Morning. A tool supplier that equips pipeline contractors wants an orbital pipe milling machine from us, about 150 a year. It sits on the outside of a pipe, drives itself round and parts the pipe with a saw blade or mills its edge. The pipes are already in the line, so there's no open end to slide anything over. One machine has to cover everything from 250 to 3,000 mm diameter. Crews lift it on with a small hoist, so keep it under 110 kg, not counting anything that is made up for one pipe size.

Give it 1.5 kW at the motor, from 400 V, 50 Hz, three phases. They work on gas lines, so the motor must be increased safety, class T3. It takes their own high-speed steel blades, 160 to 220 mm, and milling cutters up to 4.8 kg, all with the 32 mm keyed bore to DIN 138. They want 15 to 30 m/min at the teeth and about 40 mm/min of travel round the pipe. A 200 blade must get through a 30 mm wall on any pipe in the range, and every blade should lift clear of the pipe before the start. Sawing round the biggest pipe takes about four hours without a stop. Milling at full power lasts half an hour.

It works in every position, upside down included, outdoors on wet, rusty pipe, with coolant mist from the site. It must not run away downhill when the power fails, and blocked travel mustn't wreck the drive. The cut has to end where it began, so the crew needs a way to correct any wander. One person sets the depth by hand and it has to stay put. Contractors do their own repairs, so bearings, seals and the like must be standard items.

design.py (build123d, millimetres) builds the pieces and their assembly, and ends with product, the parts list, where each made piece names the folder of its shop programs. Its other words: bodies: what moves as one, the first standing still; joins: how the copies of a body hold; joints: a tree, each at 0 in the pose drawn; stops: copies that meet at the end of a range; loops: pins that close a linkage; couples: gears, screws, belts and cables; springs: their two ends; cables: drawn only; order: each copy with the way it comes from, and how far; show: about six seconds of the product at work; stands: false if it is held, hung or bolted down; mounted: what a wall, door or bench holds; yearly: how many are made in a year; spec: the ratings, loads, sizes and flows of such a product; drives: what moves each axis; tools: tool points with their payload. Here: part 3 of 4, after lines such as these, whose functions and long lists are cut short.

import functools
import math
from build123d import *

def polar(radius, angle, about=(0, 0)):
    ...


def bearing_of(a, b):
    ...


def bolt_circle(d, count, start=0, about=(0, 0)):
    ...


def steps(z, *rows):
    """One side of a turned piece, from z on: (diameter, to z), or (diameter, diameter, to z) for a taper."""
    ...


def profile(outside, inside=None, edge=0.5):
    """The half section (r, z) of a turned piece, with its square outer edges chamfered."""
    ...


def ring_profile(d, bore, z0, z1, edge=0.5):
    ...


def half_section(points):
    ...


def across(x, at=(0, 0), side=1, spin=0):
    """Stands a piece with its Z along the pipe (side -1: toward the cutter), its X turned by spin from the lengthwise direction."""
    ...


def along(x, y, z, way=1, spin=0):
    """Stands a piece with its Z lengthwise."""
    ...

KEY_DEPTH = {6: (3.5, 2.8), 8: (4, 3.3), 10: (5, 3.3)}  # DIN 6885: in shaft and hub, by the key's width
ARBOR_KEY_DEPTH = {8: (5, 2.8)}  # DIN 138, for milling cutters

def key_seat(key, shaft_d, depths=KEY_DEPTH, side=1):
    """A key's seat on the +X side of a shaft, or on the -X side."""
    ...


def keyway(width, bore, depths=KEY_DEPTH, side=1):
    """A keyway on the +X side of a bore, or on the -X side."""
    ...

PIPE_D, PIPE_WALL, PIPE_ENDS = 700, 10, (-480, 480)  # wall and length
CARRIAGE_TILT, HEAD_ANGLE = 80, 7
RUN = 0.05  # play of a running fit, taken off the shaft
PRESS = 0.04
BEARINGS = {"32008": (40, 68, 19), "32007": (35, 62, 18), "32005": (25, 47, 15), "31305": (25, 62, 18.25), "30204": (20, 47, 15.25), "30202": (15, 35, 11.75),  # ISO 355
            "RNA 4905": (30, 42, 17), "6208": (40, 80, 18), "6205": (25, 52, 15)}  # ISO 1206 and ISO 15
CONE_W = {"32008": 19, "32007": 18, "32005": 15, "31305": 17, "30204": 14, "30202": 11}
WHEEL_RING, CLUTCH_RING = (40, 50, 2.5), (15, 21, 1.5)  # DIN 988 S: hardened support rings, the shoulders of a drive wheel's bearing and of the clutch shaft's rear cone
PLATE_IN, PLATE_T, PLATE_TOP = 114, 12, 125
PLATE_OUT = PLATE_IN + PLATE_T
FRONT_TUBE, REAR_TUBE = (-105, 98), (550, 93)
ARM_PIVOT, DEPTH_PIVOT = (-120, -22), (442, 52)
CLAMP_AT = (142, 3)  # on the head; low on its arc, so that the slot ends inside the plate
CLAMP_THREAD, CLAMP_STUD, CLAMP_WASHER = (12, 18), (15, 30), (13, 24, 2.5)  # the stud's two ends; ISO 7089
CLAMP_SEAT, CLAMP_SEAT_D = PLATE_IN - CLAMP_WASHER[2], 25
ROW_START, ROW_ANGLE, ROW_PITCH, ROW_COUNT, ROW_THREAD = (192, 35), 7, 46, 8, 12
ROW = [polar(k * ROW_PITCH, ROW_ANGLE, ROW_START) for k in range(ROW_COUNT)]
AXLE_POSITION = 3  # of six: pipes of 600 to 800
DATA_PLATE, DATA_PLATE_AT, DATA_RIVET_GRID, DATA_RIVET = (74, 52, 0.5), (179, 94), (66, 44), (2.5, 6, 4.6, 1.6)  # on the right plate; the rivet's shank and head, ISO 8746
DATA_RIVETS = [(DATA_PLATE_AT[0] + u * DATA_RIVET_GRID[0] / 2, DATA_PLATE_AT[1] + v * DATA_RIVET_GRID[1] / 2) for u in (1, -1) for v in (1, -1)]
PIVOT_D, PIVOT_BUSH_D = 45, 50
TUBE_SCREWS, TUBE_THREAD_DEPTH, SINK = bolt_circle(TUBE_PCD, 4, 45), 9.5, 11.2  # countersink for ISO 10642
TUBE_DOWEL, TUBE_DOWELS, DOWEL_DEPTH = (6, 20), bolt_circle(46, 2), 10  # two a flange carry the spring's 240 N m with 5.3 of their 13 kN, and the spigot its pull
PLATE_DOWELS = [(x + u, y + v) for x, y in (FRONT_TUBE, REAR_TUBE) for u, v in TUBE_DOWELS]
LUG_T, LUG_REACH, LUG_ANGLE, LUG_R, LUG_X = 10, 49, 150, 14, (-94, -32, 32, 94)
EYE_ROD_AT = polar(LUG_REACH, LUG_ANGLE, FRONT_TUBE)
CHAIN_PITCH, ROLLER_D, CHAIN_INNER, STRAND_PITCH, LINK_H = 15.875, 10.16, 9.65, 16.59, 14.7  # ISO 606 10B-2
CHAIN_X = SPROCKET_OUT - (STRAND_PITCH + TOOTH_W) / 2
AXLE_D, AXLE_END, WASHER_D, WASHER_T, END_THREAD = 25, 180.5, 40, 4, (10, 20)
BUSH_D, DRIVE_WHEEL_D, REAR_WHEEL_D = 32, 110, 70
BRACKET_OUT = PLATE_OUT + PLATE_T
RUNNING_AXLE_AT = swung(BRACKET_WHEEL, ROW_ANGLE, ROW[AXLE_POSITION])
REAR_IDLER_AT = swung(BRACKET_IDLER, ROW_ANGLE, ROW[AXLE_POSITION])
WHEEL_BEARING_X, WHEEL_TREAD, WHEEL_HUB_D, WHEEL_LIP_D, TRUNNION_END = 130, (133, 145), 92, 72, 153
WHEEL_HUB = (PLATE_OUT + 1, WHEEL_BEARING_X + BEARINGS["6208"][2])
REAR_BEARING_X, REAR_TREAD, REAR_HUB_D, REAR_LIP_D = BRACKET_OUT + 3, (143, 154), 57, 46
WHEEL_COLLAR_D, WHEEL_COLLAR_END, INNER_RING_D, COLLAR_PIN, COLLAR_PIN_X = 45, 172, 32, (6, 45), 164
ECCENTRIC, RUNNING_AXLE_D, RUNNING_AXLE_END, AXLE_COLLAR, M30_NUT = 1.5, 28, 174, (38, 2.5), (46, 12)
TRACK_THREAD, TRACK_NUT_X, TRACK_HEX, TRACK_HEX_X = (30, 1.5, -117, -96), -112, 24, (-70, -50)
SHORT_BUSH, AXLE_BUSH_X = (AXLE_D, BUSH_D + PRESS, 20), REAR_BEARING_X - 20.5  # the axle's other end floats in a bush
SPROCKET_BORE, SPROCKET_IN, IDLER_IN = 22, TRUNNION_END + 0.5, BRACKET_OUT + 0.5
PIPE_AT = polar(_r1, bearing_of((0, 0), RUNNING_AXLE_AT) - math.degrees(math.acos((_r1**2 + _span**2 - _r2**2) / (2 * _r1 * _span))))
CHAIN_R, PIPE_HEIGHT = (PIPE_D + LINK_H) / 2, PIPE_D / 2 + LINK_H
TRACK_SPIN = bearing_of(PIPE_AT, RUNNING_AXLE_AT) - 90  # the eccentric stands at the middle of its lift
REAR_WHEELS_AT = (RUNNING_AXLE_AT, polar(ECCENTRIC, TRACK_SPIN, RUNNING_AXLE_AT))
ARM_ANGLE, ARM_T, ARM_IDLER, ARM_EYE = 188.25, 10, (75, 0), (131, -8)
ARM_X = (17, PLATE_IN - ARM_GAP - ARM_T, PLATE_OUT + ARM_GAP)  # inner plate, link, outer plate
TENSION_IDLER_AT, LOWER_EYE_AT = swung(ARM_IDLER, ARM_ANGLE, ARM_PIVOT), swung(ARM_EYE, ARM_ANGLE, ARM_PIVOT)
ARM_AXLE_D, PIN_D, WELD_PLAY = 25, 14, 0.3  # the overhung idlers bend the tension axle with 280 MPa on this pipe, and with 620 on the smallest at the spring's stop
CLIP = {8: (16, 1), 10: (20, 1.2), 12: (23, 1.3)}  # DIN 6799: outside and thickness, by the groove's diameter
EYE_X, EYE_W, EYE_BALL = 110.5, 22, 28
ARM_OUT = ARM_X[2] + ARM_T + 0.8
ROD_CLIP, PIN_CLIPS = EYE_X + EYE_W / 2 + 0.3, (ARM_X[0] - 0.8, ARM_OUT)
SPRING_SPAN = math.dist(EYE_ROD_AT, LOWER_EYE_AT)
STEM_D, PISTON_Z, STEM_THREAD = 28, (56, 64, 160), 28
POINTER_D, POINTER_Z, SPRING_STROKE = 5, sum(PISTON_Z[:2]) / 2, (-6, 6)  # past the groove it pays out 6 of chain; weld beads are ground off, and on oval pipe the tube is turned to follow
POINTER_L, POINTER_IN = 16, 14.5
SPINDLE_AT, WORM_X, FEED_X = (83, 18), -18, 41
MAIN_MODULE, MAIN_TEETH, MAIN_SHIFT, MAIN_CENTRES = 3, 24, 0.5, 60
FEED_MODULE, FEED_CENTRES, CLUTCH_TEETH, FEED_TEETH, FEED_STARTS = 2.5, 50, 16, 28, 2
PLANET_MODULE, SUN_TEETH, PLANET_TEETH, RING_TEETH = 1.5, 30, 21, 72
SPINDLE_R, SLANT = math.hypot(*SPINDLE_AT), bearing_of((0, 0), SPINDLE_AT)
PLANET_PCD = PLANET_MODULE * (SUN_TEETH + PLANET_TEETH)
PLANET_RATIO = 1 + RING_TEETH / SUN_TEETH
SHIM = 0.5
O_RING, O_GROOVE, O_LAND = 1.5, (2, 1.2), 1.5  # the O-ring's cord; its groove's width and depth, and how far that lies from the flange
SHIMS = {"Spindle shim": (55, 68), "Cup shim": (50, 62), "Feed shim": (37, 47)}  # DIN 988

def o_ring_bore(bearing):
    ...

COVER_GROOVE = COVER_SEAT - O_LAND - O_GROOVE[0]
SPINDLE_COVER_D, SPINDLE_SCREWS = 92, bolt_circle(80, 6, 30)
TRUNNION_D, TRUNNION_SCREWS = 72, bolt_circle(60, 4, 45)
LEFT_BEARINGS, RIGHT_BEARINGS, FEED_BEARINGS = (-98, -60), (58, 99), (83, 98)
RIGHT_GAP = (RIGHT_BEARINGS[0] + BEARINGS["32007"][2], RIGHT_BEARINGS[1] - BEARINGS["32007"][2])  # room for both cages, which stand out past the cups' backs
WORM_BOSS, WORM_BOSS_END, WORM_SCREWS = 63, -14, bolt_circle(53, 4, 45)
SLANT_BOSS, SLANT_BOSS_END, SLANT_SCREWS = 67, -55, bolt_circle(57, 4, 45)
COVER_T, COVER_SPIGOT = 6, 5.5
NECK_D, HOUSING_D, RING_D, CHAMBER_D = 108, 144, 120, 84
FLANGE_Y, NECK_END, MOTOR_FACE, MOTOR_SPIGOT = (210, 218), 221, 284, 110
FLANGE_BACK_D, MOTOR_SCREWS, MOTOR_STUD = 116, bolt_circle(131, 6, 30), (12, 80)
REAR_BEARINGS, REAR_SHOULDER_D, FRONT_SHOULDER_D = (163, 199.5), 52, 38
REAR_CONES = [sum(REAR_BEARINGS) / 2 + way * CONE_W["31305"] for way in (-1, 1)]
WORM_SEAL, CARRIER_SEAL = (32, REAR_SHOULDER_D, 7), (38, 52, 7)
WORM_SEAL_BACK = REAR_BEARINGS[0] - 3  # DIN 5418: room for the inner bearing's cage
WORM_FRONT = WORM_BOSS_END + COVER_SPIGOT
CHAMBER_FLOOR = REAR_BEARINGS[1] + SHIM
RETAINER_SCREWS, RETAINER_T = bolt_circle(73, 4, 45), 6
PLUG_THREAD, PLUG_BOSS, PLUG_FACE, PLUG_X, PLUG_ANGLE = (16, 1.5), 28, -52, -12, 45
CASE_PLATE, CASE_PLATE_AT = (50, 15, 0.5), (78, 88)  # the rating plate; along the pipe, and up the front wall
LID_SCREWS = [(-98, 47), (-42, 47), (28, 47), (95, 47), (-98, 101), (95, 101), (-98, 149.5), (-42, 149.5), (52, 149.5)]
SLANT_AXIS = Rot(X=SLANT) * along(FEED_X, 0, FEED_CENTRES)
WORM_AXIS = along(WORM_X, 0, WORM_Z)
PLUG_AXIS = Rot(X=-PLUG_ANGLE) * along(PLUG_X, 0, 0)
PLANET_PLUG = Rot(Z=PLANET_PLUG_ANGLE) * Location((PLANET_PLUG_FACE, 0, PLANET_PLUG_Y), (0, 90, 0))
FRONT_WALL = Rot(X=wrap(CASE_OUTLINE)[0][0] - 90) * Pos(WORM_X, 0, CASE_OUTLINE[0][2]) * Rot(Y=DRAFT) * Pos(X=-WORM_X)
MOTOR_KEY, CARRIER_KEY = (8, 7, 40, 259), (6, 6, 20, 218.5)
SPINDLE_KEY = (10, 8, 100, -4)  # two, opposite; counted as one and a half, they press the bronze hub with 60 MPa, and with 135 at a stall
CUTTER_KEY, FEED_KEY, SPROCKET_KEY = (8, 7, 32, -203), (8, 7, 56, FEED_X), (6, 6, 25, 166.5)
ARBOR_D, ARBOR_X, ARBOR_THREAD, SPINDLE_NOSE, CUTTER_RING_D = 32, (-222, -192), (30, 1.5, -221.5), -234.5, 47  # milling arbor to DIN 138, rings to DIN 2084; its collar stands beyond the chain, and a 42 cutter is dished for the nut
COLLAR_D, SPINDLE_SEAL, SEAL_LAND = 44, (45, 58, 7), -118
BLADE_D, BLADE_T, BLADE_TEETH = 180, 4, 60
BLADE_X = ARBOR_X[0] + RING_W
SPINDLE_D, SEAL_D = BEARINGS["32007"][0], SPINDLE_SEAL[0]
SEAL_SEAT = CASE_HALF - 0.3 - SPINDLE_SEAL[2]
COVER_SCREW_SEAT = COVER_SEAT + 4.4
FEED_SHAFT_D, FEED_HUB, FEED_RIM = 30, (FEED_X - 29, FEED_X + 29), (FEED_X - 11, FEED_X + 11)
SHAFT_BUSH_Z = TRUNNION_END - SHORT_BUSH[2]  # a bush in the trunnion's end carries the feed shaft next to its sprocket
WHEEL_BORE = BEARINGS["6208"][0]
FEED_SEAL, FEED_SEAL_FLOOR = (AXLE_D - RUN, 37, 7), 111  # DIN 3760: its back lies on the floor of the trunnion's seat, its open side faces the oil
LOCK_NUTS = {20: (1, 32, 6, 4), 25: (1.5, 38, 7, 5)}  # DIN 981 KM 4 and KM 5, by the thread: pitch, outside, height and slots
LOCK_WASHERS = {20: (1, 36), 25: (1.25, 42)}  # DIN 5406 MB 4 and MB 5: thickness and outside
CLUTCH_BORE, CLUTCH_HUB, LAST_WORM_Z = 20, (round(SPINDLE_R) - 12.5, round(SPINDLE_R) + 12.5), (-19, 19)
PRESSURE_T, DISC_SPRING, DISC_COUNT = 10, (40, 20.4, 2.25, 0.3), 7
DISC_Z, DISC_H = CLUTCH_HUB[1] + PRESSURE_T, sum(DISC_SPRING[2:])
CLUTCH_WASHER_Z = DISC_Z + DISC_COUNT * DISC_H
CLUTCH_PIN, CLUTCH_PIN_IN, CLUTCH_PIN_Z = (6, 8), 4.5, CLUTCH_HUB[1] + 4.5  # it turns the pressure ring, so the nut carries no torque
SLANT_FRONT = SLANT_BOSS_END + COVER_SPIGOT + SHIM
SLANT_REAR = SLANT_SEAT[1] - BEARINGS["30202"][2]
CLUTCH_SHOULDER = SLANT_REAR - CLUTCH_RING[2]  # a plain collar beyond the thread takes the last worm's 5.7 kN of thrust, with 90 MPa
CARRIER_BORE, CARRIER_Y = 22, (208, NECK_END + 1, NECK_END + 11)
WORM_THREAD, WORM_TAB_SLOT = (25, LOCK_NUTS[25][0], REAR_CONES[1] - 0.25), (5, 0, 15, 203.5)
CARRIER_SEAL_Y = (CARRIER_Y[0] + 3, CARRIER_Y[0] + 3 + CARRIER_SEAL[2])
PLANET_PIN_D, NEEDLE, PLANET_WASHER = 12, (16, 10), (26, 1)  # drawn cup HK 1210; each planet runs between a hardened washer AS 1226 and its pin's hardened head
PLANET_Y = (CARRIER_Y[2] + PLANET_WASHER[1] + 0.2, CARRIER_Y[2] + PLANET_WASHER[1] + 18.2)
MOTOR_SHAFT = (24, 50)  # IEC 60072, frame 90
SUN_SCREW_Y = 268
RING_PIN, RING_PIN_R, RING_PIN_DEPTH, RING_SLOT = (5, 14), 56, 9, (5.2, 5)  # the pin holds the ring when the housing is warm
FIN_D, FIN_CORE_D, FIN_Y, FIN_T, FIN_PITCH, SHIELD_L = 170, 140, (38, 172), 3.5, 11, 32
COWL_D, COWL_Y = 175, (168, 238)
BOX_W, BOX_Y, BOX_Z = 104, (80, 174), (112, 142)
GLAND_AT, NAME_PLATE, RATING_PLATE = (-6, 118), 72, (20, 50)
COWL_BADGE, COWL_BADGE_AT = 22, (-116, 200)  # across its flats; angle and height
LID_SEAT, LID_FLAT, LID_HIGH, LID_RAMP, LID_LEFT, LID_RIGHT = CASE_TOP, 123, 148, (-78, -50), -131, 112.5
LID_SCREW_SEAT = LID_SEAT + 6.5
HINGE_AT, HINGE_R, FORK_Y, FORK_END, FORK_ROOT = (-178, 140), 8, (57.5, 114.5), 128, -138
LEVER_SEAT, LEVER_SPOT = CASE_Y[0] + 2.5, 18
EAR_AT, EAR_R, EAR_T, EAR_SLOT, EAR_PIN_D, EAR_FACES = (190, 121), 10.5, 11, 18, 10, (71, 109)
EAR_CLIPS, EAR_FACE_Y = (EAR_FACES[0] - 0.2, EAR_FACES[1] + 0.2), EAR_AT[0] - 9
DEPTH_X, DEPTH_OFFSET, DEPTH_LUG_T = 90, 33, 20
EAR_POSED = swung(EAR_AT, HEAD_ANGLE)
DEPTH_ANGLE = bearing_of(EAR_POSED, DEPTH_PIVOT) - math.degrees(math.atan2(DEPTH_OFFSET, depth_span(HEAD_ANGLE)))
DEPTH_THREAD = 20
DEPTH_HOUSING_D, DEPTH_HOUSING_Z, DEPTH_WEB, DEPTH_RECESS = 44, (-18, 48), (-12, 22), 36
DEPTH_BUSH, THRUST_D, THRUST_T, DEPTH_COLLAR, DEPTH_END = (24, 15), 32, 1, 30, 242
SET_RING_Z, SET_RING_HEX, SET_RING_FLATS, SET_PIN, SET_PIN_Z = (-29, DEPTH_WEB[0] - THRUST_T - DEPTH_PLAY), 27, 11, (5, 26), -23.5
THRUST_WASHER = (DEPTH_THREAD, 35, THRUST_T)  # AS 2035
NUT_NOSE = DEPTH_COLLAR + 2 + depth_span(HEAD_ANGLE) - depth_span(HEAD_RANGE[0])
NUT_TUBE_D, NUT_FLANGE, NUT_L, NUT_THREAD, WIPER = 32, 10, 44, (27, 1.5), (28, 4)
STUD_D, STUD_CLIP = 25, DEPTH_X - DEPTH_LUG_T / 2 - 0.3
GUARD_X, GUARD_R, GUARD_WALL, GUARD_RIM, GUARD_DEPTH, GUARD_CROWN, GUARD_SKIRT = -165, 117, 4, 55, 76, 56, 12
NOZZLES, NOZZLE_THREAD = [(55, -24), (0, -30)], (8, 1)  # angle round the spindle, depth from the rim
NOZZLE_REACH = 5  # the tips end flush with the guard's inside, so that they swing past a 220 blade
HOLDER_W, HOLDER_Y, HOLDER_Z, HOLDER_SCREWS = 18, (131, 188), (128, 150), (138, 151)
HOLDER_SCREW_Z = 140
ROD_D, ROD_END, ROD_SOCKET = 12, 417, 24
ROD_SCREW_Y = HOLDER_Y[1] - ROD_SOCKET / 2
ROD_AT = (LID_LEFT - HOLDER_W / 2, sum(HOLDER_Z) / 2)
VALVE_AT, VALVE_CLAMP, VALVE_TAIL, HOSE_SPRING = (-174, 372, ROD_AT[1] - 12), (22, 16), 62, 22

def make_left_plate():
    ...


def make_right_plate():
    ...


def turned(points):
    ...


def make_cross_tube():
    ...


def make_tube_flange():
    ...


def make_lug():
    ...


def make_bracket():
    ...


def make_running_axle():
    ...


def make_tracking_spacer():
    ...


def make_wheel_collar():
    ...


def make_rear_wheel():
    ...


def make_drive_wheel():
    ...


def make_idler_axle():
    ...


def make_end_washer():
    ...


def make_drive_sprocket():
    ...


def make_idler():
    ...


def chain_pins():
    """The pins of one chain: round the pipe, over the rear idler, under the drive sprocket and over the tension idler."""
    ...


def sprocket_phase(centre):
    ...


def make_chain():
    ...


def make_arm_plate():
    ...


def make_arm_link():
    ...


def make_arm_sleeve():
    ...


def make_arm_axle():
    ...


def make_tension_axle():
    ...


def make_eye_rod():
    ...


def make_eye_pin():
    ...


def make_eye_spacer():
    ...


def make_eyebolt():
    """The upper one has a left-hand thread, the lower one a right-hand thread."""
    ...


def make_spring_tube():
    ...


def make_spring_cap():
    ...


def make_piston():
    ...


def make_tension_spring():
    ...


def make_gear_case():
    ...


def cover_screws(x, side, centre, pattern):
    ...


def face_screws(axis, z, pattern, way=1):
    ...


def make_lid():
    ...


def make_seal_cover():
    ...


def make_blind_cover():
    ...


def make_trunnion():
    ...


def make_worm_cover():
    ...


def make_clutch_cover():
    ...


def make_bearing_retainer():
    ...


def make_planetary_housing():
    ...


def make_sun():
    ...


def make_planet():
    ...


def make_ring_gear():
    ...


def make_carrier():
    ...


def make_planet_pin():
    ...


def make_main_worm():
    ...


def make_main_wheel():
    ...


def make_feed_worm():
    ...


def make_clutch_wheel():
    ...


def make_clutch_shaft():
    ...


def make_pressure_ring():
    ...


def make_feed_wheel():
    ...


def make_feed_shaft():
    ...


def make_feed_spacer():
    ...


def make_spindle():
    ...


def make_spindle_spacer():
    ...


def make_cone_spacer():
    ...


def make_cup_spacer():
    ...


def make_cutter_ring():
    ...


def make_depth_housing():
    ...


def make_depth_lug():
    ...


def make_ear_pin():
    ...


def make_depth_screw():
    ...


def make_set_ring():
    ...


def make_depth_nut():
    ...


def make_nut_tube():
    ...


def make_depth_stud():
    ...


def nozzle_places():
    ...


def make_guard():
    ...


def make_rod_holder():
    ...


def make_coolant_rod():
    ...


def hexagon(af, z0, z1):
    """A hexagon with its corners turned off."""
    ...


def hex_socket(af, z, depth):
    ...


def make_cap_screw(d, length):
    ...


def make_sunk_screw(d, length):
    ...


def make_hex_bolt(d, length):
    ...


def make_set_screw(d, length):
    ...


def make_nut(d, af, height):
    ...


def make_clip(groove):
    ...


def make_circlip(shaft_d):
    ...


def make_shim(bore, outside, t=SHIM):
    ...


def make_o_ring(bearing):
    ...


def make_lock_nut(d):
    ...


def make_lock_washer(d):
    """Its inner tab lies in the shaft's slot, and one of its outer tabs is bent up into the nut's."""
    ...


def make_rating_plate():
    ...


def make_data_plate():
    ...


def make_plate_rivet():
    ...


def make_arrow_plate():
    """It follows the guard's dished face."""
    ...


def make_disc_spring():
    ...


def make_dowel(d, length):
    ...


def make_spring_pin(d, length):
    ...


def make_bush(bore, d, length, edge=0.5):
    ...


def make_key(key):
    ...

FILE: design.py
def make_bearing_ring(name, inner):
    """The cone with its rollers, or the cup, of a taper roller bearing; the cone's back is at z = 0."""
    (d, outside, t), cone = BEARINGS[name], CONE_W[name]
    at = lambda share: d + share * (outside - d)
    if inner:
        return turned(profile(steps(0, (at(0.4), 1.5), (at(0.82), at(0.6), cone - 1.5), (at(0.25), cone)), steps(0, (d, cone))))
    return turned(profile(steps(1.5, (outside, t)), steps(1.5, (at(0.82), at(0.6), cone - 1.5), (at(0.6), t))))


def make_ball_ring(name, inner):
    """The inner ring of a sealed ball bearing, or the outer ring with balls and seals."""
    d, outside, width = BEARINGS[name]
    land, seal = d + 0.32 * (outside - d), d + 0.74 * (outside - d)
    if inner:
        return make_bush(d, land, width)
    return turned(profile(steps(0, (outside, width)), steps(0, (seal, 0.5), (land, width - 0.5), (seal, width))))


def make_shaft_seal(bore, d, width):
    return turned(profile(steps(0, (d, width)), steps(0, (d - 4, width - 2), (bore, width)), 0))


def make_blade():
    r, step = BLADE_D / 2, 360 / BLADE_TEETH
    with BuildPart() as blade:
        with BuildSketch():
            Polygon(*[polar(r - down, step * (k + turn)) for k in range(BLADE_TEETH) for down, turn in ((5, 0.1), (0, 0), (0.6, 0.3), (5, 0.85))], align=None)
            Circle(ARBOR_D / 2, mode=Mode.SUBTRACT)
        extrude(amount=BLADE_T)
        keyway(CUTTER_KEY[0], ARBOR_D, ARBOR_KEY_DEPTH)
    return blade.part


MOTOR_ROTOR = steps(-MOTOR_SHAFT[1], (MOTOR_SHAFT[0], 0), (30, 45), (78, 160), (30, 200))


def make_motor_stator():
    """Along Z from its flange; the terminal box is on -Y."""
    with BuildPart() as motor:
        with BuildSketch(Plane.XY.offset(FIN_Y[0])):
            with GridLocations(FIN_PITCH, 1, 9, 1):
                Rectangle(FIN_T, FIN_D)
            with GridLocations(1, FIN_PITCH, 1, 9):
                Rectangle(FIN_D, FIN_T)
            for angle in (45, -45):
                Rectangle(FIN_D, 26, angle)
            Circle(FIN_CORE_D / 2)
        extrude(amount=FIN_Y[1] - FIN_Y[0])
        revolve(half_section(profile(steps(FIN_Y[0], (FIN_D - 20, FIN_D - 1, FIN_Y[0] + 9), (FIN_D - 1, FIN_Y[1])), edge=0)), Axis.Z, mode=Mode.INTERSECT)
        revolve(half_section(profile(steps(-3.5, (MOTOR_SPIGOT - RUN, 0), (HOUSING_D + 2, SHIELD_L - 3), (HOUSING_D + 2, HOUSING_D - 6, SHIELD_L), (HOUSING_D - 6, FIN_Y[0])))), Axis.Z)
        with BuildSketch(Plane.XZ) as cowl:
            Polygon((0, COWL_Y[0]), (COWL_D / 2, COWL_Y[0]), (COWL_D / 2, COWL_Y[1] - 16), (COWL_D / 2 - 17, COWL_Y[1]), (0, COWL_Y[1]), align=None)
            fillet([v for v in cowl.vertices() if v.X > 1 and v.Y > COWL_Y[0] + 1], 12)
        revolve(axis=Axis.Z)
        with BuildSketch(Plane.XY.offset(COWL_Y[1])):  # air inlet
            with Locations(*[p for p in GridLocations(12, 12, 11, 11).local_locations if 15 < p.position.length < 60]):
                Rectangle(9, 9)
        extrude(amount=-4, mode=Mode.SUBTRACT)
        with PolarLocations(COWL_D / 2, 4, 45):  # cowl screws
            with Locations((0, 0, COWL_Y[0] + 13)):
                Cylinder(4, 5, rotation=(0, 90, 0))
        with BuildSketch(Plane((*polar(COWL_D / 2 - 2, COWL_BADGE_AT[0]), COWL_BADGE_AT[1]), (0, 0, 1), (*polar(1, COWL_BADGE_AT[0]), 0))):  # badge
            RegularPolygon(COWL_BADGE / 2, 6, major_radius=False)
        extrude(amount=2.5)
        with PolarLocations(HOUSING_D / 2 - 3, 4):  # tie bolt bosses
            with Locations((0, 0, SHIELD_L - 12)):
                Cylinder(8, 16)
        middle, length = sum(BOX_Y) / 2, BOX_Y[1] - BOX_Y[0]
        with BuildSketch(Plane.XZ.offset(55)):
            with Locations((0, middle)):
                RectangleRounded(BOX_W - 6, length - 4, 5)
        extrude(amount=BOX_Z[0] - 55)
        with BuildSketch(Plane.XZ.offset(BOX_Z[0])):  # bosses for the lid's screws
            with Locations((0, middle)), GridLocations(BOX_W - 12, length - 12, 2, 2):
                Circle(6.5)
        extrude(amount=-16)
        with BuildSketch(Plane.XZ.offset(BOX_Z[0])):
            with Locations((0, middle)):
                RectangleRounded(BOX_W + 2, length + 2, 6)
        extrude(amount=BOX_Z[1] - BOX_Z[0], taper=2)
        fillet(motor.faces().sort_by(Axis.Y)[0].edges(), 2.5)
        with Locations(*[Location((x * (BOX_W / 2 - 6), -BOX_Z[1], middle + z * (length / 2 - 6)), (90, 0, 0)) for x in (1, -1) for z in (1, -1)]):
            Hole(4.5, 5)
            with Locations((0, 0, -3.5)):
                Cylinder(3.5, 3)
        with Locations((0, -BOX_Z[1], middle)):  # name plate
            Box(NAME_PLATE, 1.6, NAME_PLATE)
        with Locations(Rot(Z=-135) * Pos(FIN_D / 2 - 1, 0, middle - 5)):  # rating plate
            Box(2, *RATING_PLATE)
        with Locations((32, -GLAND_AT[1] + 8, BOX_Y[1])):  # blind plug
            Cylinder(11, 22)
        with Locations(Location((GLAND_AT[0], -GLAND_AT[1], BOX_Y[1] + 2))):
            CounterBoreHole(12.5, 18.5, 3, 15)
        revolve(half_section(profile([(r + (0.02 if r < 20 else 0.5), z + (0.5 if z > 100 else -0.5) * (z > 0)) for r, z in MOTOR_ROTOR], edge=0)), Axis.Z, mode=Mode.SUBTRACT)
        Cylinder(15.02, 10, mode=Mode.SUBTRACT)
        with Locations((0, 0, -4.5)):
            Cylinder(MOTOR_SPIGOT / 2 - 6, 10, mode=Mode.SUBTRACT)
        with Locations(*face_screws(Location(), 0, MOTOR_SCREWS, -1)):
            Hole(3, 14)
    return motor.part


def make_motor_rotor():
    with BuildPart() as rotor:
        revolve(half_section(profile(MOTOR_ROTOR)), Axis.Z)
        key_seat((*MOTOR_KEY[:3], MOTOR_KEY[3] - MOTOR_FACE), MOTOR_SHAFT[0])
    return rotor.part


def make_gland():
    """A trumpet gland with a cable clamp."""
    with BuildPart() as gland:
        revolve(half_section(profile(steps(-10, (25, 0), (28, 14), (33, 30), (26, 46), (26, 36, 57), (36, 60)), steps(-10, (13.5, 46), (13.5, 29, 60)), 0)), Axis.Z)
        add(hexagon(31, 0, 8))
        with Locations((0, -11, 39)):
            Box(34, 8, 11)
        with Locations((11.5, -16, 39), (-11.5, -16, 39)):
            Cylinder(4, 4, rotation=(90, 0, 0))
        Cylinder(6.75, 90, mode=Mode.SUBTRACT)
    return gland.part


def make_oil_plug():
    with BuildPart() as plug:
        revolve(half_section(profile(steps(-10.5, (PLUG_THREAD[0], 0), (21, 4.5)))), Axis.Z)
        hex_socket(8, 4.5, 7.5)
    return plug.part


HINGE_BOLT_L, HINGE_THREAD_L = 90, 22  # thread length to ISO 888


def make_clamp_lever():
    with BuildPart() as lever:
        revolve(half_section(profile(steps(-HINGE_BOLT_L, (8, 0), (15, 24)))), Axis.Z)
        with Locations(Location((0, 0, 18), (0, 72, 0))):
            Cylinder(3.5, 52, align=(Align.CENTER, Align.CENTER, Align.MIN))
            with Locations((0, 0, 52)):
                Sphere(4.5)
    return lever.part


def make_valve():
    """A mist valve along Z, with its needle knob on -X, its Y piece below and its eye for the rod."""
    eye = (ROD_AT[0] - VALVE_AT[0], VALVE_AT[2] - ROD_AT[1])
    with BuildPart() as valve:
        revolve(half_section(profile(steps(-52, (9, -32), (23, -12), (26, 27), (26, 12, 33), (11, 44), (8, VALVE_TAIL), (5.5, VALVE_TAIL + HOSE_SPRING)))), Axis.Z)
        with Locations(*[(0, 0, VALVE_TAIL + z) for z in range(2, HOSE_SPRING, 3)]):  # the spring that keeps the hose from kinking
            Torus(3, 1)
        with Locations(Rot(Y=-90)):
            add(turned(profile(steps(-26, (22, 26), (17, 33)))))
        with Locations((*eye, 0)):
            Cylinder(VALVE_CLAMP[0] / 2, VALVE_CLAMP[1])
            with Locations((0, -10, 0)):
                Box(12, 12, 12)
            Cylinder(ROD_D / 2 + RUN, 30, mode=Mode.SUBTRACT)
            with Locations(Location((0, -16, 0), (90, 0, 0))):
                Hole(3, 12)
        for way in (1, -1):
            with Locations(Location((0, 0, -48), (way * 145, 0, 0))):
                Cylinder(5.5, 18, align=(Align.CENTER, Align.CENTER, Align.MIN))
        with Locations(Location((-33, 0, 0), (0, -90, 0))):
            Hole(4, 12)
    return valve.part


def make_knob(d, shank_d, shank):
    with BuildPart() as knob:
        revolve(half_section(profile(steps(-shank, (shank_d, 0), (d, 0.9 * d)), edge=1)), Axis.Z)
    return knob.part


def make_nozzle():
    with BuildPart() as nozzle:
        revolve(half_section(profile(steps(-NOZZLE_REACH, (NOZZLE_THREAD[0] - 1, NOZZLE_THREAD[0], 0.5 - NOZZLE_REACH), (NOZZLE_THREAD[0], 0), (11, 22)), steps(-NOZZLE_REACH, (2, 22)), 0)), Axis.Z)
    return nozzle.part


KERF = (BLADE_X - 0.3, BLADE_X + BLADE_T + 0.3)


def make_pipe(x0, x1):
    return turned(ring_profile(PIPE_D, PIPE_D - 2 * PIPE_WALL, x0, x1, 0))


# ---------------------------------------------------------------- places

CARRIAGE = Location((0, 0, PIPE_HEIGHT), (CARRIAGE_TILT, 0, 0)) * Pos(0, -PIPE_AT[0], -PIPE_AT[1])
HEAD = CARRIAGE * Rot(X=HEAD_ANGLE)
SIDES = (1, -1)  # copy 1 is on the right, copy 2 on the cutter's side

# Each shaft is turned so that its teeth stand in the gaps of the next, starting from the chain.
FEED_SPIN = sprocket_phase((0, 0)) - HEAD_ANGLE
CLUTCH_SPIN = 90 + (FEED_SPIN - 90 - SLANT) * FEED_TEETH
SPINDLE_SPIN = 90 + SLANT - (CLUTCH_SPIN - 90) * CLUTCH_TEETH / FEED_STARTS
WORM_SPIN = 90 + (SPINDLE_SPIN - 90) * MAIN_TEETH
FEED = HEAD * across(0, spin=FEED_SPIN)
CLUTCH = HEAD * SLANT_AXIS * Rot(Z=CLUTCH_SPIN)
CUTTER = HEAD * across(0, SPINDLE_AT, spin=SPINDLE_SPIN)
WORM = HEAD * WORM_AXIS * Rot(Z=WORM_SPIN)
MOTOR = HEAD * WORM_AXIS * Pos(Z=MOTOR_FACE)
ROTOR = HEAD * WORM_AXIS * Rot(Z=WORM_SPIN * PLANET_RATIO)
PLANETS = [WORM * Location((*p, 0), -WORM_SPIN * RING_TEETH / PLANET_TEETH) for p in bolt_circle(PLANET_PCD, 3)]
DEPTH = CARRIAGE * Plane((DEPTH_X, *polar(DEPTH_OFFSET, DEPTH_ANGLE + 90, EAR_POSED)), (0, *polar(1, DEPTH_ANGLE + 90)), (0, *polar(1, DEPTH_ANGLE))).location
SPRING_ANGLE = bearing_of(EYE_ROD_AT, LOWER_EYE_AT)
SPRINGS = [CARRIAGE * Plane((side * EYE_X, *EYE_ROD_AT), (0, *polar(1, SPRING_ANGLE - 90)), (0, *polar(1, SPRING_ANGLE))).location for side in SIDES]
REAR_WHEELS = [CARRIAGE * across(0, at, side, TRACK_SPIN) for at, side in zip(REAR_WHEELS_AT, SIDES)]
GUARD = HEAD * across(GUARD_X, SPINDLE_AT)
VALVE = HEAD * along(*VALVE_AT)
FLIP = Rot(X=180)
COVER_RING, END_RING = COVER_GROOVE + O_GROOVE[0] / 2, O_LAND + O_GROOVE[0] / 2


def pair(at, x=0, spin=0, frame=CARRIAGE):
    """A round piece on both sides, each with its Z outward."""
    return [frame * across(side * x, at, side, spin) for side in SIDES]


def flat_pair(x, t, at, spin=0):
    """A flat piece on both sides, from x outward."""
    return [CARRIAGE * across(x if side > 0 else -x - t, at, 1, spin) for side in SIDES]


def keyed(shaft, key, d, side=1, depths=KEY_DEPTH):
    return shaft * Pos(d / 2 - depths[key[0]][0], 0, side * key[3])


def backed(shaft, z, way):
    """A taper bearing or a disc spring with its back at z, and its narrow end toward way."""
    return shaft * Pos(Z=z) * (FLIP if way < 0 else Location())


BEARING_PLACES = {"32008": [backed(CUTTER, sum(LEFT_BEARINGS) / 2, way) for way in SIDES], "32007": [backed(CUTTER, z, -way) for z, way in zip(RIGHT_BEARINGS[::-1], SIDES)],
                  "32005": [backed(FEED, side * FEED_BEARINGS[0], side) for side in SIDES], "31305": [backed(WORM, sum(REAR_BEARINGS) / 2, way) for way in SIDES],
                  "30204": [backed(CLUTCH, SLANT_FRONT + BEARINGS["30204"][2], -1)], "30202": [backed(CLUTCH, SLANT_REAR, 1)]}
AXLE_ENDS = [*pair((0, 0), AXLE_END), *pair(REAR_IDLER_AT, AXLE_END), *pair(TENSION_IDLER_AT, AXLE_END), CUTTER * Pos(Z=RIGHT_BEARINGS[1])]


def placed(places, piece):
    return [place * piece for place in places]


def rings(name, inner):
    return placed(BEARING_PLACES[name], make_bearing_ring(name, inner))


if __name__ == "__main__":
    eyebolt, m5x12 = make_eyebolt(), make_cap_screw(5, 12)
    assembly = Compound(children=[
        Location((0, 0, PIPE_HEIGHT)) * across(0) * make_pipe(KERF[1], PIPE_ENDS[1]),  # Pipe-1
        Location((0, 0, PIPE_HEIGHT)) * across(0) * make_pipe(PIPE_ENDS[0], KERF[0]),  # Pipe offcut-1
        CARRIAGE * across(PLATE_IN) * make_right_plate(),  # Right plate-1
        CARRIAGE * across(-PLATE_OUT) * make_left_plate(),  # Left plate-1
        CARRIAGE * across(PLATE_OUT, DATA_PLATE_AT) * make_data_plate(),  # Data plate-1
        *placed([CARRIAGE * across(PLATE_OUT + DATA_PLATE[2], at) for at in DATA_RIVETS], make_plate_rivet()),  # Plate rivet
        *placed([CARRIAGE * across(0, at) for at in (FRONT_TUBE, REAR_TUBE)], make_cross_tube()),  # Cross tube
        *placed(pair(FRONT_TUBE) + pair(REAR_TUBE), make_tube_flange()),  # Tube flange
        *placed([CARRIAGE * across(x - LUG_T / 2, FRONT_TUBE, 1, LUG_ANGLE) for x in LUG_X], make_lug()),  # Lug
        *placed([CARRIAGE * p for side in SIDES for at in (FRONT_TUBE, REAR_TUBE) for p in cover_screws(PLATE_OUT, side, at, TUBE_SCREWS)], make_sunk_screw(5, 20)),  # Tube screw
        *placed([CARRIAGE * across(side * (PLATE_OUT - TUBE_DOWEL[1]), at, side) for side in SIDES for at in PLATE_DOWELS], make_spring_pin(*TUBE_DOWEL)),  # Tube dowel
        *placed(pair((0, 0), PLATE_IN), make_bush(PIVOT_D, PIVOT_BUSH_D + 2 * PRESS, PLATE_T)),  # Pivot bush
        *placed(pair((0, 0), WHEEL_BEARING_X - WHEEL_RING[2], frame=HEAD), make_shim(*WHEEL_RING)),  # Wheel ring
        *placed(pair((0, 0), WHEEL_HUB[1], 90, HEAD), make_circlip(WHEEL_BORE)),  # Pivot circlip
        *placed(pair(CLAMP_AT, CLAMP_SEAT - CLAMP_STUD[0], frame=HEAD), make_dowel(CLAMP_THREAD[0], sum(CLAMP_STUD))),  # Clamp screw
        *placed(pair(CLAMP_AT, PLATE_OUT, frame=HEAD) + pair(CLAMP_AT, CLAMP_SEAT, frame=HEAD), make_bush(*CLAMP_WASHER, 0)),  # Clamp washer
        *placed(pair(CLAMP_AT, PLATE_OUT + CLAMP_WASHER[2], frame=HEAD), make_nut(CLAMP_THREAD[0], 18, 10.8)),  # Clamp nut
        *placed(flat_pair(PLATE_OUT, PLATE_T, ROW[AXLE_POSITION], ROW_ANGLE), make_bracket()),  # Bracket
        *placed([p for at in ROW[AXLE_POSITION - 1:AXLE_POSITION + 2] for p in pair(at, BRACKET_OUT)], make_hex_bolt(ROW_THREAD, 25)),  # Bracket bolt
        CARRIAGE * across(0, RUNNING_AXLE_AT, spin=TRACK_SPIN) * make_running_axle(),  # Running axle-1
        CARRIAGE * across(AXLE_BUSH_X, RUNNING_AXLE_AT) * make_bush(*SHORT_BUSH),  # Axle bush-1
        CARRIAGE * across(0, RUNNING_AXLE_AT) * make_tracking_spacer(),  # Tracking spacer-1
        CARRIAGE * across(TRACK_NUT_X, RUNNING_AXLE_AT) * make_nut(TRACK_THREAD[0], *M30_NUT),  # Tracking nut-1
        *placed(REAR_WHEELS, make_rear_wheel()),  # Rear wheel
        *placed([p * Pos(Z=REAR_BEARING_X) for p in REAR_WHEELS], make_ball_ring("6205", True)),  # Rear bearing inner
        *placed([p * Pos(Z=REAR_BEARING_X) for p in REAR_WHEELS], make_ball_ring("6205", False)),  # Rear bearing outer
        *placed(REAR_WHEELS, make_wheel_collar()),  # Wheel collar
        *placed([p * Location((0, COLLAR_PIN[1] / 2, COLLAR_PIN_X), (90, 0, 0)) for p in REAR_WHEELS], make_spring_pin(*COLLAR_PIN)),  # Collar pin
        CARRIAGE * across(0, REAR_IDLER_AT) * make_idler_axle(),  # Idler axle-1
        *placed([p for at in (REAR_IDLER_AT, TENSION_IDLER_AT) for p in pair(at, spin=sprocket_phase(at))], make_idler()),  # Idler
        *placed(pair(REAR_IDLER_AT, IDLER_IN + 0.5) + pair(TENSION_IDLER_AT, IDLER_IN + 0.5), make_bush(AXLE_D, BUSH_D + PRESS, 40)),  # Idler bush
        *placed(pair((0, 0)), make_drive_wheel()),  # Drive wheel
        *placed(pair((0, 0), WHEEL_BEARING_X), make_ball_ring("6208", True)),  # Wheel bearing inner
        *placed(pair((0, 0), WHEEL_BEARING_X), make_ball_ring("6208", False)),  # Wheel bearing outer
        *placed(pair((0, 0), spin=FEED_SPIN, frame=HEAD), make_drive_sprocket()),  # Drive sprocket
        *placed([keyed(FEED, SPROCKET_KEY, SPROCKET_BORE, side) for side in SIDES], make_key(SPROCKET_KEY)),  # Sprocket key
        *placed(AXLE_ENDS, make_end_washer()),  # End washer
        *placed([p * Pos(Z=WASHER_T) for p in AXLE_ENDS], make_hex_bolt(10, 20)),  # End bolt
        *placed([CARRIAGE * across(side * CHAIN_X) for side in SIDES], make_chain()),  # Chain
        CARRIAGE * across(0, ARM_PIVOT) * make_tension_axle(),  # Tension axle-1
        *placed(pair(ARM_PIVOT, ARM_OUT, 90), make_circlip(ARM_AXLE_D)),  # Axle clip
        *placed([p for x in (ARM_X[0], ARM_X[2]) for p in flat_pair(x, ARM_T, ARM_PIVOT, ARM_ANGLE)], make_arm_plate()),  # Arm plate
        *placed(flat_pair(ARM_X[1], ARM_T, ARM_PIVOT, ARM_ANGLE), make_arm_link()),  # Arm link
        *placed(pair(ARM_PIVOT), make_arm_sleeve()),  # Arm sleeve
        *placed(pair(TENSION_IDLER_AT), make_arm_axle()),  # Arm axle
        *placed(pair(LOWER_EYE_AT), make_eye_pin()),  # Eye pin
        *placed(pair(LOWER_EYE_AT), make_eye_spacer()),  # Eye spacer
        CARRIAGE * across(0, EYE_ROD_AT) * make_eye_rod(),  # Eye rod-1
        *placed(pair(LOWER_EYE_AT, PIN_CLIPS[0] - CLIP[10][1]) + pair(LOWER_EYE_AT, PIN_CLIPS[1]) + pair(EYE_ROD_AT, ROD_CLIP), make_clip(10)),  # Eye clip
        *placed(SPRINGS, eyebolt),  # Upper eyebolt
        *placed([p * Pos(Z=SPRING_SPAN) * FLIP for p in SPRINGS], eyebolt),  # Lower eyebolt
        *placed(SPRINGS, make_spring_cap()),  # Spring cap
        *placed(SPRINGS, make_spring_tube()),  # Spring tube
        *placed(SPRINGS, make_piston()),  # Piston
        *placed([p * Location((POINTER_IN, 0, POINTER_Z), (0, 90, 0)) for p in SPRINGS], make_dowel(POINTER_D, POINTER_L)),  # Pointer pin
        *placed([p * Pos(Z=PISTON_Z[1]) for p in SPRINGS], make_tension_spring()),  # Tension spring
        HEAD * make_gear_case(),  # Gear case-1
        *placed(pair((0, 0), COVER_RING, frame=HEAD) + [HEAD * SLANT_AXIS * Pos(Z=SLANT_BOSS_END + END_RING)], make_o_ring("32005")),  # Feed O-ring
        HEAD * across(-COVER_RING, SPINDLE_AT) * make_o_ring("32008"),  # Seal cover O-ring-1
        HEAD * across(COVER_RING, SPINDLE_AT) * make_o_ring("32007"),  # Blind cover O-ring-1
        HEAD * WORM_AXIS * Pos(Z=WORM_BOSS_END + END_RING) * make_o_ring("RNA 4905"),  # Worm cover O-ring-1
        *placed(pair((0, 0), FEED_BEARINGS[1], frame=HEAD) + [HEAD * SLANT_AXIS * Pos(Z=SLANT_FRONT - SHIM)], make_shim(*SHIMS["Feed shim"])),  # Feed shim
        HEAD * across(LEFT_BEARINGS[0] - SHIM, SPINDLE_AT) * make_shim(*SHIMS["Spindle shim"]),  # Spindle shim-1
        CUTTER * make_cone_spacer(),  # Cone spacer-1
        HEAD * across(0, SPINDLE_AT) * make_cup_spacer(),  # Cup spacer-1
        *placed([HEAD * across(RIGHT_GAP[1] - SHIM, SPINDLE_AT), HEAD * WORM_AXIS * Pos(Z=REAR_BEARINGS[1])], make_shim(*SHIMS["Cup shim"])),  # Cup shim
        HEAD * make_lid(),  # Lid-1
        *placed([HEAD * Pos(*p, LID_SCREW_SEAT) for p in LID_SCREWS], make_cap_screw(6, 16)),  # Lid screw
        *placed([HEAD * PLUG_AXIS * Pos(Z=PLUG_FACE) * FLIP, HEAD * WORM_AXIS * PLANET_PLUG], make_oil_plug()),  # Oil plug
        HEAD * FRONT_WALL * Pos(*CASE_PLATE_AT) * make_rating_plate(),  # Rating plate-1
        *placed(pair((0, 0), frame=HEAD), make_trunnion()),  # Trunnion
        *placed(pair((0, 0), FEED_SEAL_FLOOR - FEED_SEAL[2], frame=HEAD), make_shaft_seal(*FEED_SEAL)),  # Feed seal
        *placed(pair((0, 0), SHAFT_BUSH_Z, frame=HEAD), make_bush(*SHORT_BUSH)),  # Shaft bush
        HEAD * across(0, SPINDLE_AT, -1) * make_seal_cover(),  # Seal cover-1
        HEAD * across(-SEAL_SEAT, SPINDLE_AT, -1) * make_shaft_seal(*SPINDLE_SEAL),  # Spindle seal-1
        HEAD * across(0, SPINDLE_AT) * make_blind_cover(),  # Blind cover-1
        HEAD * WORM_AXIS * Pos(Z=WORM_BOSS_END) * make_worm_cover(),  # Worm cover-1
        HEAD * SLANT_AXIS * Pos(Z=SLANT_BOSS_END) * make_clutch_cover(),  # Clutch cover-1
        HEAD * WORM_AXIS * make_bearing_retainer(),  # Bearing retainer-1
        HEAD * WORM_AXIS * Pos(Z=WORM_SEAL_BACK - WORM_SEAL[2]) * make_shaft_seal(*WORM_SEAL),  # Worm seal-1
        HEAD * WORM_AXIS * Pos(Z=CARRIER_SEAL_Y[1]) * FLIP * make_shaft_seal(*CARRIER_SEAL),  # Carrier seal-1
        *placed([HEAD * p for side in SIDES for p in cover_screws(COVER_SCREW_SEAT, side, (0, 0), TRUNNION_SCREWS)], m5x12),  # Trunnion screw
        *placed([HEAD * p for side in SIDES for p in cover_screws(COVER_SCREW_SEAT, side, SPINDLE_AT, SPINDLE_SCREWS)], m5x12),  # Cover screw
        *placed(face_screws(HEAD * WORM_AXIS, WORM_BOSS_END - COVER_T, WORM_SCREWS, -1) + face_screws(HEAD * SLANT_AXIS, SLANT_BOSS_END - COVER_T, SLANT_SCREWS, -1) + face_screws(HEAD * WORM_AXIS, CHAMBER_FLOOR + RETAINER_T, RETAINER_SCREWS), make_cap_screw(5, 14)),  # Thrust screw
        FEED * make_feed_shaft(),  # Feed shaft-1
        FEED * make_feed_wheel(),  # Feed wheel-1
        keyed(FEED, FEED_KEY, FEED_SHAFT_D) * make_key(FEED_KEY),  # Feed key-1
        FEED * make_feed_spacer(),  # Feed spacer-1
        *rings("32005", True),  # Feed cone
        *rings("32005", False),  # Feed cup
        CLUTCH * make_clutch_shaft(),  # Clutch shaft-1

        CLUTCH * make_clutch_wheel(),  # Clutch wheel-1
        CLUTCH * make_pressure_ring(),  # Pressure ring-1
        *placed([backed(CLUTCH, DISC_Z + (k + k % 2) * DISC_H, (-1) ** k) for k in range(DISC_COUNT)], make_disc_spring()),  # Disc spring
        CLUTCH * Location((CLUTCH_PIN_IN, 0, CLUTCH_PIN_Z), (0, 90, 0)) * make_dowel(*CLUTCH_PIN),  # Clutch pin-1
        CLUTCH * Pos(Z=CLUTCH_WASHER_Z) * make_lock_washer(CLUTCH_BORE),  # Clutch lock washer-1
        CLUTCH * Pos(Z=CLUTCH_WASHER_Z + LOCK_WASHERS[CLUTCH_BORE][0]) * make_lock_nut(CLUTCH_BORE),  # Clutch nut-1
        CLUTCH * Pos(Z=CLUTCH_SHOULDER) * make_shim(*CLUTCH_RING),  # Clutch ring-1
        *rings("30204", True),  # Clutch front cone
        *rings("30204", False),  # Clutch front cup
        *rings("30202", True),  # Clutch rear cone
        *rings("30202", False),  # Clutch rear cup
        CUTTER * make_spindle(),  # Spindle-1
        CUTTER * make_main_wheel(),  # Main wheel-1
        CUTTER * make_feed_worm(),  # Feed worm-1
        CUTTER * make_spindle_spacer(),  # Spindle spacer-1
        *placed([keyed(CUTTER * Rot(Z=turn), SPINDLE_KEY, SPINDLE_D) for turn in (0, 180)], make_key(SPINDLE_KEY)),  # Spindle key
        *rings("32008", True),  # Spindle left cone
        *rings("32008", False),  # Spindle left cup
        *rings("32007", True),  # Spindle right cone
        *rings("32007", False),  # Spindle right cup
        keyed(CUTTER, CUTTER_KEY, ARBOR_D, depths=ARBOR_KEY_DEPTH) * make_key(CUTTER_KEY),  # Cutter key-1
        *placed([CUTTER * Pos(Z=z) for z in (BLADE_X + BLADE_T, ARBOR_X[0])], make_cutter_ring()),  # Cutter ring
        CUTTER * Pos(Z=BLADE_X) * make_blade(),  # Saw blade-1
        CUTTER * Pos(Z=ARBOR_X[0]) * FLIP * make_nut(ARBOR_THREAD[0], *M30_NUT),  # Cutter nut-1
        WORM * make_main_worm(),  # Main worm-1
        HEAD * WORM_AXIS * Pos(Z=WORM_FRONT) * make_bush(*BEARINGS["RNA 4905"]),  # Worm front bearing-1
        *rings("31305", True),  # Worm rear cone
        *rings("31305", False),  # Worm rear cup
        WORM * Pos(Z=REAR_CONES[1]) * make_lock_washer(WORM_THREAD[0]),  # Worm lock washer-1
        WORM * Pos(Z=REAR_CONES[1] + LOCK_WASHERS[WORM_THREAD[0]][0]) * make_lock_nut(WORM_THREAD[0]),  # Worm nut-1
        keyed(WORM, CARRIER_KEY, CARRIER_BORE) * make_key(CARRIER_KEY),  # Carrier key-1
        WORM * make_carrier(),  # Carrier-1
        *placed(PLANETS, make_planet_pin()),  # Planet pin
        *placed([p * Pos(Z=CARRIER_Y[2]) for p in PLANETS], make_shim(PLANET_PIN_D, *PLANET_WASHER)),  # Planet washer
        *placed(PLANETS, make_planet()),  # Planet
        *placed([p * Pos(Z=(sum(PLANET_Y) - NEEDLE[1]) / 2) for p in PLANETS], make_bush(PLANET_PIN_D, *NEEDLE)),  # Needle bearing
        HEAD * WORM_AXIS * make_ring_gear(),  # Ring gear-1
        HEAD * WORM_AXIS * Pos(RING_PIN_R, 0, NECK_END - RING_PIN_DEPTH) * make_dowel(*RING_PIN),  # Ring pin-1
        HEAD * WORM_AXIS * make_planetary_housing(),  # Planetary housing-1
        ROTOR * make_sun(),  # Sun-1
        keyed(ROTOR, MOTOR_KEY, MOTOR_SHAFT[0]) * make_key(MOTOR_KEY),  # Motor key-1
        ROTOR * Location((-MOTOR_SHAFT[0] / 2 - 8, 0, SUN_SCREW_Y), (0, -90, 0)) * make_set_screw(6, 8),  # Sun screw-1
        MOTOR * make_motor_stator(),  # Motor stator-1
        ROTOR * Pos(Z=MOTOR_FACE) * make_motor_rotor(),  # Motor rotor-1
        *placed(face_screws(HEAD * WORM_AXIS, MOTOR_FACE + MOTOR_STUD[0], MOTOR_SCREWS, -1), make_dowel(6, sum(MOTOR_STUD))),  # Motor stud
        *placed(face_screws(HEAD * WORM_AXIS, FLANGE_Y[0], MOTOR_SCREWS, -1), make_nut(6, 10, 5.2)),  # Motor nut
        MOTOR * Pos(GLAND_AT[0], -GLAND_AT[1], BOX_Y[1] - 1) * make_gland(),  # Cable gland-1
        DEPTH * make_depth_housing(),  # Depth housing-1
        CARRIAGE * across(DEPTH_X + DEPTH_LUG_T / 2, EAR_POSED, -1, DEPTH_ANGLE + 90) * make_depth_lug(),  # Depth lug-1
        HEAD * across(0, EAR_AT) * make_ear_pin(),  # Ear pin-1
        *placed([HEAD * across(x, EAR_AT, side, 180) for x, side in zip(EAR_CLIPS, (-1, 1))], make_clip(8)),  # Ear clip
        *placed([DEPTH * Pos(Z=z) for z in (DEPTH_WEB[1] - DEPTH_BUSH[1], DEPTH_WEB[0])], make_bush(DEPTH_THREAD, DEPTH_BUSH[0] + PRESS, DEPTH_BUSH[1])),  # Depth bush
        DEPTH * make_depth_screw(),  # Depth screw-1
        *placed([DEPTH * Pos(Z=z) for z in (DEPTH_WEB[1], DEPTH_WEB[0] - THRUST_T)], make_shim(*THRUST_WASHER)),  # Thrust washer
        DEPTH * make_set_ring(),  # Set ring-1
        DEPTH * Location((-SET_PIN[1] / 2, 0, SET_PIN_Z), (0, 90, 0)) * make_dowel(*SET_PIN),  # Set pin-1
        DEPTH * Pos(Z=NUT_NOSE) * make_depth_nut(),  # Depth nut-1
        DEPTH * Pos(Z=NUT_NOSE + 0.5) * make_bush(DEPTH_THREAD, *WIPER, 0),  # Wiper-1
        DEPTH * Pos(Z=NUT_NOSE) * make_nut_tube(),  # Nut tube-1
        CARRIAGE * across(0, DEPTH_PIVOT) * make_depth_stud(),  # Depth stud-1
        CARRIAGE * across(STUD_CLIP, DEPTH_PIVOT, -1, 90) * make_clip(12),  # Stud clip-1
        GUARD * make_guard(),  # Guard-1
        GUARD * make_arrow_plate(),  # Arrow plate-1
        HEAD * along(HINGE_AT[0], LEVER_SEAT, HINGE_AT[1], -1, 28) * make_clamp_lever(),  # Clamp lever-1
        *placed([GUARD * p for p in nozzle_places()], make_nozzle()),  # Nozzle
        HEAD * make_rod_holder(),  # Rod holder-1
        *placed([HEAD * across(LID_LEFT - HOLDER_W + 6.5, (y, HOLDER_SCREW_Z), -1) for y in HOLDER_SCREWS], make_cap_screw(5, 20)),  # Holder screw
        HEAD * Pos(ROD_AT[0], ROD_SCREW_Y, HOLDER_Z[1]) * make_set_screw(5, 5),  # Rod screw-1
        HEAD * along(ROD_AT[0], 0, ROD_AT[1]) * make_coolant_rod(),  # Coolant rod-1
        VALVE * make_valve(),  # Coolant valve-1
        VALVE * Location((-35, 0, 0), (0, -90, 0)) * make_knob(25, 8, 12),  # Valve knob-1
        HEAD * Pos(ROD_AT[0], VALVE_AT[1], ROD_AT[1] + ROD_D / 2 + 14) * make_knob(20, 6, 14),  # Thumb screw-1
    ])

# ---------------------------------------------------------------- the product

ORANGE, BLACK, STEEL, RUST = "#e8601c paint", "blackened steel", "steel", "#8f6a2a paint"
S235, S355, C45, CRMO, CASE_STEEL, FREE_STEEL = "mild steel S235", "structural steel S355", "steel C45", "alloy steel 42CrMo4", "case-hardening steel 16MnCr5", "free-cutting steel 11SMnPb30"
BRONZE = "phosphor bronze"
MOTOR_NAME = "three-phase gear motor 400 V 50 Hz 1.5 kW 2860 rpm, Ex e T3, frame 90, with an oil-tight flange to the gear maker's sizes"


def made(material, finish, *names):
    return {name: {"folder": name.lower().replace(" ", "_"), "material": material, "finish": finish} for name in names}


def bought(what, *names, **more):
    return {name: {"bought": what, **more} for name in names}


def thread(male, d, pitch, z0, z1, at=(0, 0)):
    return {"male": male, "d": d, "pitch": pitch, "from": [*at, z0], "to": [*at, z1]}


def key_name(key):
    return "parallel key DIN 6885 A %d x %d x %d" % key[:3]


def taper_bearing(name, place):
    return bought("taper roller bearing %s, %g x %g x %g" % (name, *BEARINGS[name]), f"{place} cone", f"{place} cup", material="bearing steel 100Cr6", finish=STEEL)


def ball_bearing(name, place):
    return bought("sealed ball bearing %s-2RS, %g x %g x %g" % (name, *BEARINGS[name]), f"{place} bearing inner", f"{place} bearing outer", material="bearing steel 100Cr6", finish=STEEL)


def lock_nut(d, place):
    pitch, _, height, _ = LOCK_NUTS[d]
    return (bought(f"lock nut DIN 981 KM {d // 5}, M{d} x {pitch}", f"{place} nut", material=C45, finish=STEEL, threads=[thread(False, d, pitch, 0, height)])
            | bought(f"lock washer DIN 5406 MB {d // 5}", f"{place} lock washer", material="steel DC01", finish=STEEL))


def n(name, *numbers):
    """Copies by their numbers; the first, if none is given."""
    return [f"{name}-{k}" for k in numbers or (1,)]


def each(name, count):
    return n(name, *range(1, count + 1))


def one(*names, k=1):
    return [f"{name}-{k}" for name in names]


def point(place, *at):
    return [round(v, 3) for v in (place * Pos(*at or (0, 0, 0))).position]


def way(place, x=0, y=0, z=0):
    return [round(v, 6) for v in (place * Pos(x, y, z)).position - place.position]


def hinge(name, on, moves, place, z=0, **more):
    return {"name": name, "type": "hinge", "on": on, "moves": moves, "at": point(place, 0, 0, z), "axis": way(place, z=1), **more}


def put(copies, direction=None, travel=40, **more):
    return {"put": copies if isinstance(copies, list) else [copies], **({"from": direction, "travel": travel} if direction else {}), **more}


def group(name, *entries):
    return {"group": name, "steps": list(entries)}


PIECES = {
    **made(S355, "#26282b paint", "Right plate", "Left plate", "Bracket", "Arm plate", "Arm link", "Arm sleeve", "Depth stud"),
    **made(S235, ORANGE, "Cross tube", "Tube flange", "Lug", "Depth housing", "Depth lug"),
    **made(C45, BLACK, "Running axle", "Rear wheel", "Drive wheel", "Drive sprocket", "Idler", "Upper eyebolt", "Lower eyebolt", "Ear pin", "Trunnion"),
    **made(CRMO, BLACK, "Idler axle", "Arm axle", "Tension axle", "Eye pin", "Eye rod", "Depth screw"),
    **made(FREE_STEEL, BLACK, "End washer", "Wheel collar", "Tracking spacer", "Eye spacer", "Spring cap", "Spring tube", "Piston", "Set ring", "Nut tube", "Coolant rod", "Rod holder"),
    **made(FREE_STEEL, ORANGE, "Seal cover", "Blind cover", "Worm cover", "Clutch cover"),
    **made(FREE_STEEL, STEEL, "Bearing retainer", "Feed spacer", "Spindle spacer", "Cone spacer", "Cup spacer"),
    **made(C45, STEEL, "Carrier", "Pressure ring", "Cutter ring"),
    **made(CRMO, STEEL, "Spindle", "Feed shaft", "Ring gear"),
    **made(CASE_STEEL, STEEL, "Main worm", "Feed worm", "Clutch shaft", "Sun", "Planet", "Planet pin"),
    **made(BRONZE, "bronze", "Main wheel", "Clutch wheel", "Feed wheel", "Depth nut"),
    **made("spring steel", BLACK, "Tension spring"),
    **made("cast iron", ORANGE, "Gear case"),
    **made("aluminium A356", ORANGE, "Lid", "Guard"),
    **made("aluminium 6061-T6", ORANGE, "Planetary housing"),
    # The customer's pipe is the machine's stand and track: it bears the wheels and the chains' pull. The offcut is only worked on.
    **bought(f"steel pipe {PIPE_D} x {PIPE_WALL}", "Pipe", material=S235, finish=RUST),
    **bought(f"steel pipe {PIPE_D} x {PIPE_WALL}", "Pipe offcut", material=S235, finish=RUST, prop=True),
    **bought("duplex roller chain ISO 606 10B-2, closed with a pin and two rings", "Chain", material=CRMO, finish="#4a4c50 paint", grams=round(1.85 * CHAIN_PITCH * len(chain_pins()))),
    **bought(MOTOR_NAME, "Motor stator", material="aluminium A380", finish=ORANGE, grams=13500,
             threads=[thread(False, 6, 1, 0, 14, at) for at in MOTOR_SCREWS] + [thread(False, 25, 1.5, BOX_Y[1] - 1, BOX_Y[1] - 13, (GLAND_AT[0], -GLAND_AT[1]))]),
    **bought(MOTOR_NAME, "Motor rotor", material=C45, finish=STEEL, grams=4500),
    **bought("cable gland M25 with trumpet and cable clamp", "Cable gland", material="PA6", finish="#33363b plastic", threads=[thread(True, 25, 1.5, 0, -10)]),
    **bought(f"HSS saw blade {BLADE_D} x {BLADE_T} x {ARBOR_D}, {BLADE_TEETH} teeth", "Saw blade", material="tool steel O1", finish=STEEL),
    **taper_bearing("32008", "Spindle left"), **taper_bearing("32007", "Spindle right"), **taper_bearing("32005", "Feed"),
    **taper_bearing("31305", "Worm rear"), **taper_bearing("30204", "Clutch front"), **taper_bearing("30202", "Clutch rear"),
    **bought("drawn cup needle bearing HK 1210", "Needle bearing", material="bearing steel 100Cr6", finish=STEEL),
    **bought("needle roller bearing RNA 4905, 30 x 42 x 17", "Worm front bearing", material="bearing steel 100Cr6", finish=STEEL),
    **ball_bearing("6208", "Wheel"), **ball_bearing("6205", "Rear"), **lock_nut(WORM_THREAD[0], "Worm"), **lock_nut(CLUTCH_BORE, "Clutch"),
    **bought("hardened thrust washer AS 1226, 12 x 26 x 1", "Planet washer", material="spring steel", finish=STEEL),
    **bought("hardened thrust washer AS 2035, 20 x 35 x 1", "Thrust washer", material="spring steel", finish=STEEL),
    **bought("wrapped bronze bush ISO 3547 45 x 50 x 30, cut to 12", "Pivot bush", material=BRONZE, finish="bronze"),
    **{name: {"bought": "support ring DIN 988 S %d x %d x %g" % size, "material": "spring steel", "finish": STEEL} for name, size in (("Wheel ring", WHEEL_RING), ("Clutch ring", CLUTCH_RING))},
    **{name: {"bought": "shim ring DIN 988 %d x %d x %g" % (*size, SHIM), "material": "spring steel", "finish": STEEL} for name, size in SHIMS.items()},
    **{name + " O-ring": {"bought": f"ORING {o_ring_bore(bearing):g}x{O_RING}"} for name, bearing in (("Feed", "32005"), ("Seal cover", "32008"), ("Blind cover", "32007"), ("Worm cover", "RNA 4905"))},
    **bought("circlip DIN 471 40 x 1.75", "Pivot circlip", material="spring steel", finish=BLACK, flexible=True),
    **bought("circlip DIN 471 25 x 1.2", "Axle clip", material="spring steel", finish=BLACK, flexible=True),
    **bought("sintered bronze bush ISO 2795 25 x 32 x 40", "Idler bush", material="sintered bronze", finish="bronze"),
    **bought("sintered bronze bush ISO 2795 25 x 32 x 20", "Shaft bush", "Axle bush", material="sintered bronze", finish="bronze"),
    **bought("sintered bronze bush ISO 2795 20 x 24 x 15", "Depth bush", material="sintered bronze", finish="bronze"),
    **{name: {"bought": "shaft seal DIN 3760 AS %d x %d x %d" % size, "material": "rubber NBR", "finish": "black rubber"} for name, size in (("Spindle seal", SPINDLE_SEAL), ("Worm seal", WORM_SEAL), ("Carrier seal", CARRIER_SEAL))},
    **bought("shaft seal DIN 3760 25 x 37 x 7", "Feed seal", material="rubber NBR", finish="black rubber"),
    **bought("wiper ring 20 x 28 x 4", "Wiper", material="rubber NBR", finish="black rubber"),
    **bought("disc spring DIN 2093 A 40 x 20.4 x 2.25", "Disc spring", material="spring steel", finish=BLACK),
    **{name: {"bought": key_name(key), "material": C45, "finish": STEEL} for name, key in (("Motor key", MOTOR_KEY), ("Carrier key", CARRIER_KEY), ("Spindle key", SPINDLE_KEY), ("Cutter key", CUTTER_KEY), ("Feed key", FEED_KEY), ("Sprocket key", SPROCKET_KEY))},
    **bought("ISO4762 M5x12", "Trunnion screw", "Cover screw", finish=BLACK), **bought("ISO4762 M5x14", "Thrust screw", finish=BLACK), **bought("ISO10642 M5x20", "Tube screw", finish=BLACK), **bought("ISO4762 M5x20", "Holder screw", finish=BLACK),
